We supply hand tools to fencing, farm and garden shops. Customers there want one pair of pliers that grips work and also nips wire, used in one hand and carried in a pocket.

1. Product: self-opening flat-nose pliers with a small wire nipper at the side of the head. 
2. Gripping: work up to 15 mm thick at the jaw tips, and sheet metal down to 0.8 mm.
3. Cutting: soft steel wire of 1.6 mm, with no more than 200 N from the hand, applied 100 mm behind the pivot. The nipper must also take in cord 3.5 mm thick and cut fine strands cleanly.
4. Abuse: a strong hand can squeeze with 400 N at the same place. Nothing may break or stay bent.
5. Opening: the tool opens fully by itself. Its resistance to the hand, with nothing in the jaws, stays under 10 N.
6. Size: no more than 100 mm across the open handles and 190 mm long, open or shut.
7. Mass: no more than 200 g.
8. Life: 10,000 cuts in soft wire before the edges need attention.
9. Environment: damp sheds, wet gloves, mud and pockets. It gets a drop of oil now and then at best.
10. Volume: 20,000 a year.
11. Cost: about €12 each to make, tooling included.
12. Maker: a small hand-tool works. New tooling may cost €80,000 in all, and there is one bench fitter for work that needs judgement.

The designer's answer:

**What the hand has to give**

The cut sets the forces. A 1.6 mm wire has a section of 2.0 mm². Soft wire tears at roughly 400 MPa, or 800 N, and pinching between two wedges takes more, so I design for 1,500 N at the edges. With 200 N allowed from the hand, the nipper needs a gain of at least 7.5. The overload is 400 N at 100 mm, which is 40 N·m at the pivot.

The jaws are easier. With tips 39.5 mm from the pivot, 200 N by hand gives about 500 N. A handle stroke of 25 degrees opens them 17.7 mm.

**A nipper outside the cheeks**

The simplest nipper is a hook on each lever. But the levers' cheeks reach about 17 mm to the side of the pivot, and the edges must lie outside them. At 17 mm the gain is 100/17 = 5.9, and the cut takes 255 N. That fails.

So I add a second lever stage. The rear blade is pinned to the outer lever at two places. The front blade turns on one of those pins, the cutter screw, and has a slotted tail. A drive screw in the inner lever slides 4.8 mm along the slot and turns the blade 14 degrees while the handles turn 25. With both edges 17 mm from the cutter screw, the mean gain is 100/17 × 25/14 = 10.5; it runs from 10.2 open to 10.8 shut. The edges open 2 × 17 × sin 7° = 4.1 mm.

At 400 N by hand the edges see about 4.3 kN and the drive screw up to 2.4 kN. That screw bears on a flat slot side 4.7 mm long, with a contact pressure of up to about 2,900 MPa, so screw and slot are both case-hardened to 58 HRC or more.

The edges are 10.4 mm long, square to the plane of the tool, but the blades must share 8.0 mm between the cheeks. Cut from plate, each would start over 10 mm thick and lose more than half of it at the joint. I drop-forge them in 16MnCr5 instead, flared toward the edge, with 5 degrees of draft. At the joint they are lapped: the front blade, which levers the cut, keeps 4.7 mm and the rear one 3.1 mm. The bevels are ground to 70 degree wedges with 0.15 mm lands after hardening to 59 HRC.

The edges are also the closing stop. They meet while the jaw tips are still 0.6 mm apart, so strands are pinched through before the jaws can take the load.

**Two hollow levers through one screw**

Solid forged levers are the obvious choice. A solid handle 11 mm wide, about 8 mm deep and 100 mm long weighs 69 g. Two of them leave 62 g of the 200 g for the jaws, head and nipper, and the joint would still need milling. I press each lever from 1.5 mm sheet as a channel that forms handle, cheeks and jaw in one piece. The channel's floor is the round back of the handle and the gripping face of the jaw.

One channel has to pass through the other. If the inner lever were simply narrower, it would be 7.8 mm wide and leave only 4.8 mm inside for the blades. Instead both are 11 mm wide, and the outer lever's cheeks are stepped out 1.6 mm a side round the pivot. The floor is cut away there, so one lever threads through the other. Both start from the same blank, which saves a tool.

The steps are the levers' weak place, because the load is offset there by more than the sheet's thickness. The front one, which the jaw's load crosses, slopes at only 22 degrees. I estimate 1,250 MPa in its surface at 400 N, still to be tested. That rules out soft sheet: the levers are 16MnCr5, quenched, with a 0.2 mm case at 55 HRC, then nickel plated against damp.

Four shouldered screws carry the joints. The main one has a 4.97 mm shank, and three alike have 4.47 mm. They are cold-headed in C10C with cased shanks; their soft ends are staked over bought thin nuts, M4 × 0.5 and M3.5. The outer cheeks are pressed with 0.2 mm of side play, and the main nut draws them in to about 0.05 mm, so the pressings need no tighter tolerance.

**Opening it again**

A bow spring between the handles would lie wholly in the open, where gloves and pockets catch it. The right handle is hollow, so a coil goes there, about half sunk in the channel. A screw at the root of the inner lever's jaw moves forward as the tool closes. It pulls a rod through a slotted seat in the handle, and a collar on the rod's end squeezes the coil against the seat by 5.4 mm.

The coil is 1.1 mm wire, 6.5 mm across, with 17 working turns: 5.4 N/mm. Fitted 7.5 mm short of its free length, it pulls 40 N open and 69 N shut. At the hand that is 40 × 13.5/100 = 5.4 N and 69 × 10.8/100 = 7.5 N, before friction. Opening ends when the drive screw reaches the end of the front blade's slot, with the spring still loaded.

**Assembly**

The seat is welded into the outer lever before that lever is hardened. Then the spring goes in, the rod is threaded through seat and coil, and the collar is peened on. The inner lever is passed through the outer one, the lapped blades slide in from the side, and the screws and nuts follow. The fitter sets the main nut, stones the edges as a pair and stakes the screws. At 20,000 a year and about 1,700 working hours, he has some 5 minutes a tool.

**Against the brief**

- Gripping: met for size. The tips open 17.7 mm and stop 0.6 mm apart with the pins centred. Thinner stock relies on the pins' play and a light squeeze. The faces are parallel on work about 7 mm thick and stand 9 degrees apart behind the shut tips, so thin work is held at the tips only. On work 15 mm thick they open forward by 12 degrees or more; whether the smooth faces hold it is to be tested.
- Cutting 1.6 mm wire: 1,500/10.2 plus the spring is about 155 N, before friction. To be tested.
- Cord of 3.5 mm: met, with 4.1 mm between the edges. Clean cutting of strands is to be tested.
- 400 N squeeze: not met everywhere. I estimate 1,600 MPa in the blades' throats with the wire at mid-edge, and half as much again with it at the end. A full squeeze on hard wire there can break a hook and throw a piece at the user's face. Before release, both throats must be forged strong enough for 4.3 kN at the end of the edge, within the 43 g left in the mass limit, and proved by such a squeeze. The model still has the weaker throats. The levers' steps and the screws' bending are to be tested.
- Opening: the spring takes 7.5 N at most of the 10 N allowed. Friction comes on top, so the limit isn't shown to be met until the pull is measured on a finished tool. Full reopening against dirt is to be tested. The half-exposed coil can still snag gloves and pockets; it needs a cover, which isn't in the model yet.
- Size: met, with 90 mm across the open handles, and 165 mm long open and about 171 mm shut.
- Mass: 157 g, met.
- 10,000 cuts: to be tested; the hardened edges serve it.
- Damp: to be tested. The levers and screws are nickel plated, but the blades, spring and collar are only blackened and depend on oil, which they will seldom get. These parts must have a finish that keeps rust off without it before release.
- Volume and fitting: the processes suit 20,000 a year; the 5 minutes are to be tested.
- Cost and tooling: not costed. The cost of each tool and of all new tooling must be worked out, and held to €12 and €80,000, before any tooling is ordered. The shared lever blank, one screw for three joints and bought nuts serve both.
- Side play at the jaw tips is about 0.2 mm by estimate once the main nut is set, and more if it is set carelessly.

design.py (build123d, millimetres) builds the pieces and their assembly, and ends with product, the parts list, where each made piece names the folder of its shop programs. Its other words: bodies: what moves as one, the first standing still; joins: how the copies of a body hold; joints: a tree, each at 0 in the pose drawn; stops: copies that meet at the end of a range; loops: pins that close a linkage; springs: their two ends; order: each copy with the way it comes from, and how far; show: about six seconds of the product at work; stands: false if it is held, hung or bolted down; set: formed after fitting; along: threaded on before the wire is fixed; yearly: how many are made in a year; spec: the ratings, loads, sizes and flows of such a product.

FILE: design.py
"""Sheet-steel pliers with a compound side nipper.

Levers and blades are drawn open, about the main pivot, with z = 0 midway between the cheeks.
"""
from functools import cache
from math import degrees, radians, tan

from build123d import *


# Levers: one pressed channel serves both; the outer one has its cheeks stepped out
SHEET = 1.5
WIDTH = 11
SIDE_PLAY = 0.1  # a side as pressed; the main nut draws the outer cheeks in until 0.05 is left in all
STEP = SHEET + SIDE_PLAY
STEP_R, BACK_R, JAW_R = 2.3, 5.4, 2.3
STEP_ANGLE = 45  # the front step runs along the press stroke
# A point on each step's foot, the way up it, and its slope, which is gentle where the jaw's load crosses it
STEPS = [((-11.6, 8.5), STEP_ANGLE - 90, 22), ((11.7, -16.4), 159, 35)]
STROKE = 25  # the nipper's edges meet here
TIP_GAP = 0.6  # then left at the jaws' tips; the pins' play and a light squeeze shut it, so the edges are pressed first
JAW_REACH, JAW_FACE, JAW_LEAN, TIP_DEPTH = 39.5, 14, 8, 2.4
# Side view: the handle's back, the channel's open rim, and the crown of the cheeks from jaw to handle
BACK = [(21, -8), (24.6, -27), (35.6, -56), (43.5, -86), (44.3, -112), (35.8, -127.5)]
RIM = [(36.7, -125.8), (36.6, -117), (37.5, -102), (36.2, -90), (30.7, -70), (23.3, -50), (14.8, -33), (5.5, -22.3),
       (-5, -12.3), (-13, -2), (-16.7, 7), (-17.4, 16), (-15.5, 26), (-13.1, 31), (-11.4, 35)]
CROWN = [(-8.1, 20.5), (-7.9, 15.2), (-5.1, 10.7), (0, 8.9), (4.2, 7.3), (8.5, 3), (12.4, -4), (16.5, -14), (19.5, -17.7), (25, -23)]
WINDOW_X, WINDOW_Y = 15.5, (-12, 18)  # the channel has no floor here
# Crosshatch: diamonds along the back, and rows to each side so many degrees apart
GRIP_START, GRIP_PITCH, GRIP_COUNT, GRIP_ROWS, GRIP_TURN = 39, 2.2, 34, 6, 9
GRIP_WRAP, GRIP_DEPTH, DIAMOND, DIAMOND_TOP = 3, 0.15, (2.1, 1.55), 0.25
DIAMOND_LEAN = 0.25  # each top lies so far forward, which gives every flank draft in the tipped die

# Slotted screws: the plain shank bears in both cheeks; a thin nut sets the side play, and the end is staked over it
MAIN = dict(hole=5, head=7.6, high=2.8, slot=1.2, grip=WIDTH + 2 * STEP, take_up=0.5, thread=4, pitch=0.5, relief=3.3, flats=7)  # M4 x 0.5
SMALL = dict(hole=4.5, head=5.6, high=2.2, slot=1, grip=WIDTH, take_up=0.2, thread=3.5, pitch=0.6, relief=2.7, flats=6)  # M3.5
HEAD_RIM = 0.7
NUT_H, NUT_CHAMFER = 2, 30  # ISO 4035
PIN_PLAY, LEAD_IN, STAKE_SPREAD, STAKE_H = 0.03, 0.2, 0.5, 0.4
CUTTER_PIN, DRIVE_PIN, ROD_PIN = Vector(-13.3, 13.6), Vector(-11.7, -16), Vector(12.4, 6.5)

# Blades: forged outlines as x, y, corner radius
BLADE_HALF = WIDTH / 2 - SHEET - 0.08
EDGE_REACH, EDGE_ANGLE, EDGE_HALF = 17, 200.5, 5.2  # both edges lie at one reach from the cutter screw
# Two knife edges that meet on narrow lands; each wedge's steep flank leans so far off the travel
LAND, FLANK_LEAN, WEDGE, BEVEL = 0.15, 8, 70, 4.5
DRAFT, LAP_Z, LAP_PLAY, LAP_R = 5, 0.8, 0.04, 3  # the front blade levers the cut, so it is the thicker at the lap
FRONT = dict(side=1, flare=(-22, -25.5), shoulder=-25.5, outline=[
    (-26, 20.8, 1.5), (-28.8, 15.5, 12), (-30.4, 6.9, 0.9), (-28.4, 6.1, 0.9), (-26, 12, 2.5), (-18.4, 12, 5.5),
    (-16.3, -15, 20), (-16.9, -25.8, 4.5), (-7.3, -25.8, 4.5),
    (-6.9, -14, 20), (-7.6, -3, 12),  # a hollow keeps the forged flank off the main screw as the edges meet
    (-6.2, 6, 25), (-8.9, 20.8, 5)])
REAR = dict(side=-1, flare=(-20, -27), shoulder=-21.5, outline=[
    (-18.2, 20.6, 4), (-18.4, 1.2, 4.5), (-21.4, -2, 3.5), (-25.2, -0.7, 2.5), (-26.5, 5.6, 0.9), (-28.9, 5.6, 0.9), (-28.9, -4.8, 8),
    (-25, -9.8, 6), (-19.2, -11.3, 3), (-17.6, -14.3, 1),
    (5, -5.3, 5), (5, 5.7, 5),  # the boss is short, so that the spring rod swings clear of it
    (-7.2, 8.4, 4), (-8.7, 20.6, 4)])
NIP = 14  # the stroke turns the front blade this far, by a slanted slot
SLOT_W, SLOT_SPARE = SMALL["hole"] + 0.1, 0.5

# Return spring, on a rod that the inner lever pulls through a seat in the outer handle
SEAT_AT, SPRING_LEAN = Vector(19.4, -40.8), 20.5
SPRING_D, SPRING_WIRE, SPRING_COILS, SPRING_FITTED = 6.5, 1.1, 17, 39
SPRING_FREE = 46.5
ROD_SHEET, ROD_WIDTH, ROD_LEAN, ROD_EYE_R = 1.5, 7.5, 2, 4
ROD_BEND_R = 0.75
ROD_HOLE, ROD_FLANGE, KINK_AHEAD, KINK_R = SMALL["hole"] + 0.1, 36, 2.5, 2
TAIL_W = ROD_WIDTH - 2 * (ROD_BEND_R + ROD_SHEET)
TENON_W, PEEN_D, PEEN_H = 1.8, 3, 0.5
COLLAR_D, COLLAR_HOLE = 7, (ROD_SHEET + 0.2, TENON_W + 0.2, 0.3)
PLATE = 1.2  # seat and collar
SEAT_OUT, SEAT_GAP = 3, 0.05
SEAT_SLOT = (ROD_SHEET + 0.4, TAIL_W + 1.2, 0.6)


def polar(length, angle):
    return Vector(length, 0).rotate(Axis.Z, angle)


def heading(way):
    return Vector(1, 0).get_signed_angle(way, Vector(0, 0, 1))


def upright(point, angle):
    """A sketch plane through the point, with x at that angle and y along z."""
    return Plane(Vector(point), x_dir=polar(1, angle), z_dir=polar(1, angle - 90))


JAW_TIP = polar(JAW_REACH, 90 + STROKE / 2 + degrees(TIP_GAP / 2 / JAW_REACH))
FRONT["angle"], REAR["angle"] = EDGE_ANGLE, EDGE_ANGLE + NIP
DRIVE_SHUT = CUTTER_PIN + (DRIVE_PIN.rotate(Axis.Z, STROKE) - CUTTER_PIN).rotate(Axis.Z, -NIP)  # as it lies in the blade
SLOT_WAY = (DRIVE_SHUT - DRIVE_PIN).normalized()
SLOT_ENDS = [DRIVE_PIN + SLOT_WAY * (SLOT_W - SMALL["hole"] + PIN_PLAY) / 2, DRIVE_SHUT + SLOT_WAY * SLOT_SPARE]  # the inner end stops the opening

# The rod is drawn about the kink in its tail
SPRING_WAY = polar(1, SPRING_LEAN - 90)
SPRING_END = SEAT_AT + SPRING_WAY * SPRING_FITTED
KINK_AT, KINK = SEAT_AT - SPRING_WAY * KINK_AHEAD, SPRING_LEAN - ROD_LEAN
ROD_EYE = (ROD_PIN - KINK_AT).rotate(Axis.Z, -ROD_LEAN)
TAIL_L = KINK_AHEAD + SPRING_FITTED
FLANGE = [(-ROD_SHEET / 2 - ROD_BEND_R, ROD_EYE.Y + ROD_EYE_R, 0), (ROD_EYE.X - ROD_EYE_R - 0.4, ROD_EYE.Y + ROD_EYE_R, ROD_EYE_R),
          (-5, ROD_EYE.Y + ROD_EYE_R - ROD_FLANGE, 2), (-ROD_SHEET / 2 - ROD_BEND_R, ROD_EYE.Y + ROD_EYE_R - ROD_FLANGE, 0)]

# Holes as place and diameter; the inner lever lies turned over
MAIN_HOLE, CUTTER_HOLE = (Vector(), MAIN["hole"]), (CUTTER_PIN, SMALL["hole"])
OUTER_HOLES = [MAIN_HOLE, CUTTER_HOLE]
INNER_HOLES = [MAIN_HOLE, *((Vector(-pin.X, pin.Y), SMALL["hole"]) for pin in (DRIVE_PIN, ROD_PIN))]
FRONT["holes"], REAR["holes"] = [CUTTER_HOLE], [CUTTER_HOLE, MAIN_HOLE]
MID_Z = MAIN["grip"] / 2 + NUT_H + STAKE_H


def jaw_point(out, ahead):
    return JAW_TIP + Vector(out, ahead).rotate(Axis.Z, JAW_LEAN)


def rounded(corners):
    with BuildSketch() as outline:
        with BuildLine():
            Polyline([corner[:2] for corner in corners], close=True)
        make_face()
        for x, y, radius in corners:
            if radius:
                fillet(outline.vertices().sort_by_distance((x, y, 0))[0], radius)
    return outline.sketch


@cache
def back_line():
    with BuildLine() as back:
        long = ThreePointArc(*BACK[1:4], mode=Mode.PRIVATE)
        TangentArc(*BACK[:2], tangent=-(long % 0), tangent_from_first=False)
        add(long)
        swell = TangentArc(*BACK[3:5], tangent=long % 1)
        TangentArc(*BACK[4:6], tangent=swell % 1)
    return back.wire()


def on_back(distance):
    """The plane that touches the handle's back so far from its front end, x toward the rear."""
    back = back_line()
    way = 1 if (back @ 0).Y > (back @ 1).Y else -1
    at = 0.5 + way * (distance / back.length - 0.5)
    return Plane(back @ at, x_dir=(back % at) * way, z_dir=(back % at).rotate(Axis.Z, 90 * way))


@cache
def channel(inset):
    """The solid that the pressed channel wraps, so far under its outer skin."""
    half = WIDTH / 2 - inset
    with BuildPart() as form:
        with BuildSketch():  # handle
            with BuildLine():
                add(back_line())
                Polyline(BACK[0], (-40, BACK[0][1]), (-40, -117), (28, -117), BACK[-1])
            make_face()
            if inset:
                offset(amount=-inset, kind=Kind.INTERSECTION)
        extrude(amount=half, both=True)
        fillet(form.edges().filter_by(GeomType.CIRCLE), BACK_R - inset)
        with BuildSketch(upright(jaw_point(-inset, 5), JAW_LEAN)):  # jaw
            RectangleRounded(30, 2 * half, JAW_R - inset, align=(Align.MAX, Align.CENTER))
        extrude(amount=30)
        with Locations((WINDOW_X, WINDOW_Y[1])):  # cheeks
            Box(55, WINDOW_Y[1] - WINDOW_Y[0], 2 * half, align=(Align.MAX, Align.MAX, Align.CENTER))
    return form.part


def raised_cheeks(inset):
    """What the outer lever's channel gains between its two steps."""
    half = WIDTH / 2 - inset
    with BuildPart() as form:
        with Locations((WINDOW_X, WINDOW_Y[1])):
            Box(55, 90, 2 * WIDTH, align=(Align.MAX, Align.MAX, Align.CENTER))
        for point, angle, slope in STEPS:
            foot, run = inset * tan(radians(slope / 2)), STEP / tan(radians(slope))
            side = [(-2, half, 0), (foot, half, STEP_R + inset), (foot + run, half + STEP, STEP_R + SHEET - inset), (90, half + STEP, 0)]
            with BuildSketch(upright(point, angle)):
                add(rounded([(x, -y, r) for x, y, r in side] + side[::-1]))
            extrude(amount=90, both=True, mode=Mode.INTERSECT)
    return form.part


@cache
def grip():
    """The coined crosshatch: a sunken field, and the diamonds that stand in it."""
    stations = [on_back(GRIP_START + k * GRIP_PITCH / 2) for k in range(2 * GRIP_COUNT - 1)]
    first, last = on_back(GRIP_START - 2 * GRIP_PITCH).offset(1), on_back(GRIP_START + (GRIP_COUNT + 1) * GRIP_PITCH).offset(1)
    with BuildPart() as field:
        with BuildSketch():
            with BuildLine():
                border = Spline([station.offset(-GRIP_WRAP).origin for station in stations[3::10]])
                Polyline(border @ 1, last.origin, last.offset(20).origin, first.offset(20).origin, first.origin, border @ 0)
            make_face()
        extrude(amount=WIDTH, both=True)
        add(channel(GRIP_DEPTH), mode=Mode.SUBTRACT)
    with BuildPart() as diamond:
        ConvexPolyhedron([(x * share * DIAMOND[0] / 2 - ahead, y * share * DIAMOND[1] / 2, WIDTH / 2 - under)
                          for ahead, under, share in ((0, 1.4 * GRIP_DEPTH, 1), (DIAMOND_LEAN, 0, DIAMOND_TOP))
                          for x, y in ((1, 0), (0, 1), (-1, 0), (0, -1))])
    return field.part, [station.location * Pos(0, 0, -WIDTH / 2) * Rot(row * GRIP_TURN, 0, 0) * diamond.part
                        for k, station in enumerate(stations) for row in range(-GRIP_ROWS, GRIP_ROWS + 1)
                        if (k + row) % 2 == 0 and abs(row) < 4 + min(k, len(stations) - 1 - k)]


def skins(stepped):
    """The solids inside a lever's outer and inner skin."""
    outside, inside = channel(0) - grip()[0], channel(SHEET)
    return (outside + raised_cheeks(0), inside + raised_cheeks(SHEET)) if stepped else (outside, inside)


def lever_outline():
    with BuildSketch() as outline:
        with BuildLine():
            Spline(*RIM, jaw_point(-TIP_DEPTH, 0))
            Polyline(jaw_point(-TIP_DEPTH, 0), jaw_point(1, 0), jaw_point(1, -JAW_FACE))
            Spline(jaw_point(1, -JAW_FACE), *CROWN)
            Polyline(CROWN[-1], (50, CROWN[-1][1]), (50, RIM[0][1]), RIM[0])
        make_face()
    return outline.sketch


def lever(stepped, holes):
    outside, inside = skins(stepped)
    with BuildPart() as part:
        with BuildSketch():
            add(lever_outline())
            for at, d in holes:
                with Locations(at):
                    Circle(d / 2, mode=Mode.SUBTRACT)
        extrude(amount=WIDTH, both=True)
        add(inside, mode=Mode.SUBTRACT)
        add(outside, mode=Mode.INTERSECT)
        add(grip()[1])
    return part.part


def make_outer_lever():
    return lever(True, OUTER_HOLES)


def make_inner_lever():
    return lever(False, INNER_HOLES)


def drafted(blade):
    with BuildPart() as part:
        with BuildSketch():
            add(rounded(blade["outline"]))
        extrude(amount=EDGE_HALF)
        draft(part.faces().filter_by(Plane.XY, reverse=True), Plane.XY, DRAFT)
    return part.part


def hook(blade):
    """A blade's forged form: drafted from the middle, and flared toward the edge."""
    foot, crest = blade["flare"]
    with BuildPart() as part:
        add(drafted(blade))
        with BuildSketch(Plane.XZ):
            with BuildLine():
                TangentArc((foot, BLADE_HALF), (crest, EDGE_HALF), tangent=(-1, 0))
                Polyline((crest, EDGE_HALF), (crest, WIDTH), (20, WIDTH), (20, BLADE_HALF), (foot, BLADE_HALF))
            make_face()
        extrude(amount=40, both=True, mode=Mode.SUBTRACT)
        mirror(about=Plane.XY)
    return part.part


def cutting_edge(blade):
    """Four points: down the wide bevel, across the land, and up the steep flank."""
    flank = blade["angle"] - 90 * blade["side"] + FLANK_LEAN
    start, end = (CUTTER_PIN + polar(EDGE_REACH + way * blade["side"] * LAND / 2, blade["angle"]) for way in (-1, 1))
    return [start + polar(BEVEL, flank - WEDGE), start, end, end + polar(BEVEL, flank)]


def lap_level(blade):
    return LAP_Z - blade["side"] * LAP_PLAY / 2


def halved_blade(blade):
    edge = cutting_edge(blade)
    ahead = (edge[1] - (edge[0] + edge[-1]) / 2).normalized() * 7
    with BuildPart() as part:
        add(hook(blade))
        with BuildSketch(Plane.XZ):  # lap for the other blade
            with Locations((blade["shoulder"], lap_level(blade) + blade["side"] * WIDTH / 2)):
                RectangleRounded(40, WIDTH, LAP_R, align=(Align.MIN, Align.CENTER))
        extrude(amount=50, both=True, mode=Mode.SUBTRACT)
        with BuildSketch():  # bevels and pin holes
            Polygon(*edge, edge[-1] + ahead, edge[0] + ahead, align=None)
            for at, d in blade["holes"]:
                with Locations(at):
                    Circle(d / 2)
        extrude(amount=WIDTH, both=True, mode=Mode.SUBTRACT)
    return part.part


def make_front_blade():
    with BuildPart() as part:
        add(halved_blade(FRONT))
        with BuildSketch():  # slot for the drive screw
            SlotCenterPoint((SLOT_ENDS[0] + SLOT_ENDS[1]) / 2, SLOT_ENDS[1], SLOT_W)
        extrude(amount=WIDTH, both=True, mode=Mode.SUBTRACT)
    return part.part


def make_rear_blade():
    return halved_blade(REAR)


def screw_levels(size):
    """The z of the shank's end, of the thread's start and of the nut's outer face."""
    shoulder = size["take_up"] - size["grip"]
    return shoulder, shoulder - size["pitch"], -size["grip"] - NUT_H


def shoulder_screw(size, spread=STAKE_SPREAD, end_h=STAKE_H):
    """The end stands end_h out of the nut, and is spread so much wider than the thread."""
    shank, neck, thread = (size["hole"] - PIN_PLAY) / 2, size["relief"] / 2, size["thread"] / 2
    shoulder, start, end = screw_levels(size)
    with BuildPart() as part:
        with BuildSketch(Plane.XZ):
            with BuildLine():
                TangentArc((0, size["high"]), (size["head"] / 2, HEAD_RIM), tangent=(1, 0))
                Polyline((size["head"] / 2, HEAD_RIM), (size["head"] / 2, 0), (shank, 0), (shank, shoulder + LEAD_IN),
                         (shank - LEAD_IN, shoulder), (neck, shoulder), (neck, start), (thread, start), (thread, end), (0, end), (0, size["high"]))
            make_face()
        revolve(axis=Axis.Z)
        with Locations((0, 0, end - end_h / 2)):
            Cylinder(thread + spread / 2, end_h)
        with Locations((0, 0, size["high"])):
            Box(size["head"], size["slot"], size["high"], mode=Mode.SUBTRACT)
    return part.part


def make_main_screw():
    return shoulder_screw(MAIN)


def make_small_screw():
    return shoulder_screw(SMALL)


def thin_nut(size):
    with BuildPart() as part:
        with BuildSketch():
            RegularPolygon(size["flats"] / 2, 6, major_radius=False)
            Circle(size["thread"] / 2, mode=Mode.SUBTRACT)
        extrude(amount=NUT_H)
        for plane in (Plane.XY, Plane((0, 0, NUT_H), z_dir=(0, 0, -1))):
            with BuildSketch(plane):
                Circle(size["flats"] / 2)
            extrude(amount=NUT_H, taper=NUT_CHAMFER - 90, mode=Mode.INTERSECT)
    return part.part


def make_main_nut():
    return thin_nut(MAIN)


def make_small_nut():
    return thin_nut(SMALL)


def rod_strip(tenon):
    """The rod before its end is peened, about its kink: a channel that straddles the screw, and a flat tail."""
    way, front = polar(1, KINK - 90), FLANGE[0][1]
    with BuildPart() as part:
        with BuildSketch(upright((0, front), 0)):
            for inset, mode in ((0, Mode.ADD), (ROD_SHEET, Mode.SUBTRACT)):
                with Locations((ROD_SHEET / 2 - inset, 0)):
                    RectangleRounded(20, ROD_WIDTH - 2 * inset, ROD_BEND_R + ROD_SHEET - inset, align=(Align.MAX, Align.CENTER), mode=mode)
        extrude(amount=ROD_FLANGE)
        with BuildSketch():
            add(rounded([(2, front, 0), *FLANGE[1:3], (2, FLANGE[3][1], 0)]))
            with Locations(ROD_EYE):
                Circle(ROD_HOLE / 2, mode=Mode.SUBTRACT)
        extrude(amount=WIDTH, both=True, mode=Mode.INTERSECT)
        with BuildLine() as path:
            FilletPolyline((0, FLANGE[3][1]), (0, 0), way * TAIL_L, radius=KINK_R + ROD_SHEET / 2)
        with BuildSketch(upright((0, FLANGE[3][1]), 0)):
            Rectangle(ROD_SHEET, TAIL_W)
        sweep(path=path.wire())
        with BuildSketch(upright(way * TAIL_L, KINK)):
            Rectangle(ROD_SHEET, TENON_W)
        extrude(amount=tenon)
    return part.part


def make_spring_rod():
    with BuildPart() as part:
        add(rod_strip(PLATE))
        with BuildSketch(upright(polar(TAIL_L + PLATE, KINK - 90), KINK)):  # peened over the collar
            Circle(PEEN_D / 2)
        extrude(amount=PEEN_H)
    return part.part


def make_spring_collar():
    with BuildPart() as part:
        with BuildSketch():
            Circle(COLLAR_D / 2)
            RectangleRounded(*COLLAR_HOLE, mode=Mode.SUBTRACT)
        extrude(amount=PLATE)
    return part.part


def make_spring_seat():
    """A plate cut to the inside of the handle and TIG welded there; its closed slot holds the rod captive"""
    front = upright(SEAT_AT, SPRING_LEAN).offset(-PLATE)
    inside = front.to_local_coords(section(channel(SHEET + SEAT_GAP), front))
    with BuildPart() as part:
        with BuildSketch() as plate:
            add(inside)
            with Locations((-SEAT_OUT, 0)):
                Rectangle(20, WIDTH, align=(Align.MIN, Align.CENTER), mode=Mode.INTERSECT)
            with Locations((ROD_SHEET / 2, 0)):
                RectangleRounded(*SEAT_SLOT, align=(Align.MAX, Align.CENTER), mode=Mode.SUBTRACT)
            fillet(plate.vertices().group_by(Axis.X)[0], SEAT_SLOT[2])
        extrude(amount=-PLATE)
    return part.part


def make_spring():
    with BuildPart() as part:
        with BuildSketch():
            Circle(SPRING_D / 2)
            Circle(SPRING_D / 2 - SPRING_WIRE, mode=Mode.SUBTRACT)
        extrude(amount=SPRING_FITTED)
    return part.part


def at(point, z=0):
    return [point.X, point.Y, MID_Z + z]


if __name__ == "__main__":
    mid, top = Pos(0, 0, MID_Z), WIDTH / 2
    seat = mid * upright(SEAT_AT, SPRING_LEAN).location
    slots = [(CUTTER_PIN, 32), (DRIVE_PIN, 108), (ROD_PIN, 82)]
    screw, nut = make_small_screw(), make_small_nut()
    assembly = Compound(children=[
        mid * make_outer_lever(),  # Outer lever-1
        mid * Rot(0, 180, 0) * make_inner_lever(),  # Inner lever-1
        mid * make_front_blade(),  # Front blade-1
        mid * make_rear_blade(),  # Rear blade-1
        mid * Pos(0, 0, top + STEP) * Rot(0, 0, 50) * make_main_screw(),  # Main screw-1
        *[Pos(at(pin, top)) * Rot(0, 0, turn) * screw for pin, turn in slots],  # Small screw
        mid * Pos(0, 0, -top - STEP - NUT_H) * make_main_nut(),  # Main nut-1
        *[Pos(at(pin, -top - NUT_H)) * nut for pin, _ in slots],  # Small nut
        mid * Pos(KINK_AT) * Rot(0, 0, ROD_LEAN) * make_spring_rod(),  # Spring rod-1
        seat * make_spring_seat(),  # Spring seat-1
        seat * make_spring(),  # Spring-1
        seat * Pos(0, 0, SPRING_FITTED) * make_spring_collar(),  # Spring collar-1
    ])


def threads(size, male):
    start, end = screw_levels(size)[1:] if male else (0, NUT_H)
    return [{"male": male, "d": size["thread"], "pitch": size["pitch"], "from": [0, 0, start], "to": [0, 0, end]}]


UP = [0, 0, 1]
SCREWS = ["Main screw-1", *(f"Small screw-{k}" for k in (1, 2, 3))]
NUTS = [name.replace("screw", "nut") for name in SCREWS]
STEEL, SCREW_STEEL = "case-hardening steel 16MnCr5", "cold-heading steel C10C"
product = {
    "name": "Sheet-steel pliers with compound side nipper",
    "yearly": 20000,
    "pieces": {
        "Outer lever": {"folder": "outer_lever", "material": STEEL, "finish": "nickel"},
        "Inner lever": {"folder": "inner_lever", "material": STEEL, "finish": "nickel"},
        "Front blade": {"folder": "front_blade", "material": STEEL, "finish": "blackened steel"},
        "Rear blade": {"folder": "rear_blade", "material": STEEL, "finish": "blackened steel"},
        "Main screw": {"folder": "main_screw", "material": SCREW_STEEL, "finish": "nickel", "threads": threads(MAIN, True), "set": True},
        "Small screw": {"folder": "small_screw", "material": SCREW_STEEL, "finish": "nickel", "threads": threads(SMALL, True), "set": True},
        "Main nut": {"bought": "ISO4035 M4x0.5", "finish": "nickel"},
        "Small nut": {"bought": "thin hexagon nut M3.5, ISO 4035", "material": "steel", "finish": "nickel", "threads": threads(SMALL, False)},
        "Spring rod": {"folder": "spring_rod", "material": "steel DC01", "finish": "nickel", "set": True},
        "Spring seat": {"folder": "spring_seat", "material": "steel DC01", "finish": "nickel"},
        "Spring collar": {"folder": "spring_collar", "material": "steel DC01", "finish": "blackened steel"},
        "Spring": {"folder": "spring", "material": "spring steel", "finish": "blackened steel"},
    },
    "bodies": {
        "outer": ["Outer lever-1", "Rear blade-1", "Spring seat-1", *SCREWS[:2], *NUTS[:2]],
        "inner": ["Inner lever-1", *SCREWS[2:], *NUTS[2:]],
        "blade": ["Front blade-1"],
        "rod": ["Spring rod-1", "Spring collar-1"],
    },

    "joins": [["Spring seat-1", "Outer lever-1", "weld"], ["Spring rod-1", "Spring collar-1", "stake"],
              *([screw, nut, "stake"] for screw, nut in zip(SCREWS, NUTS))],

    "joints": [
        {"name": "squeeze", "type": "hinge", "on": "outer", "moves": "inner", "at": at(Vector()), "axis": UP, "range": [0, STROKE]},
        {"name": "nip", "type": "hinge", "on": "outer", "moves": "blade", "at": at(CUTTER_PIN), "axis": UP, "range": [0, NIP]},
        {"name": "rod swing", "type": "hinge", "on": "inner", "moves": "rod", "at": at(ROD_PIN), "axis": UP, "range": [-STROKE, 0]},
    ],
    "loops": [{"between": ["blade", "inner"], "type": "slot", "at": at(DRIVE_PIN), "axis": UP, "along": list(SLOT_WAY)},
              {"between": ["rod", "outer"], "type": "slot", "at": at(SEAT_AT), "axis": UP, "along": list(SPRING_WAY)}],
    "stops": [
        {"joint": "squeeze", "at": 0, "between": ["Small screw-2", "Front blade-1"]},
        {"joint": "squeeze", "at": STROKE, "between": ["Front blade-1", "Rear blade-1"]},
    ],
    "springs": [{"copy": "Spring-1", "from": ["outer", at(SEAT_AT)], "to": ["rod", at(SPRING_END)]}],
    "order": [
        {"put": ["Outer lever-1"]},
        {"put": ["Spring seat-1"], "from": list(polar(-1, SPRING_LEAN)), "travel": 20},
        {"put": ["Spring-1"], "from": list(polar(-1, SPRING_LEAN)), "travel": 20},
        {"put": ["Spring rod-1"], "path": [list(SPRING_WAY * -45), list(SPRING_WAY * -45 + Vector(0, 80))]},
        # A forked clamp holds the coils back and grips the tail; a gooseneck punch reaches into the open handle to peen the collar on
        {"put": ["Spring collar-1"], "path": [list(SPRING_WAY * 4), list(SPRING_WAY * 4 + polar(-20, SPRING_LEAN))]},
        {"put": ["Inner lever-1"], "path": [[-10, -10, 0], [-12, -60, 0]]},
        {"group": "nipper", "steps": [{"put": ["Front blade-1"]}, {"put": ["Rear blade-1"], "from": UP, "travel": 15}]},
        {"put": ["@nipper"], "path": [[-2, 12, 0], [-35, 12, 0]]},
        {"put": SCREWS, "from": UP, "travel": 25},
        {"put": NUTS, "from": [0, 0, -1], "travel": 10},
    ],
    "show": [{"move": {"squeeze": angle}, "seconds": 1.5} for angle in (STROKE, 0, STROKE, 0)],
    "stands": False,  # held in the hand
    "spec": {"size": [165, 90, None], "grams": 157,
             "work": [{"drive": "squeeze", "by": "hand", "out": "nip", "travel": NIP, "newtons": 1500 * EDGE_REACH}],
             "loads": [{"joint": "squeeze", "newtons": 400}]},
}
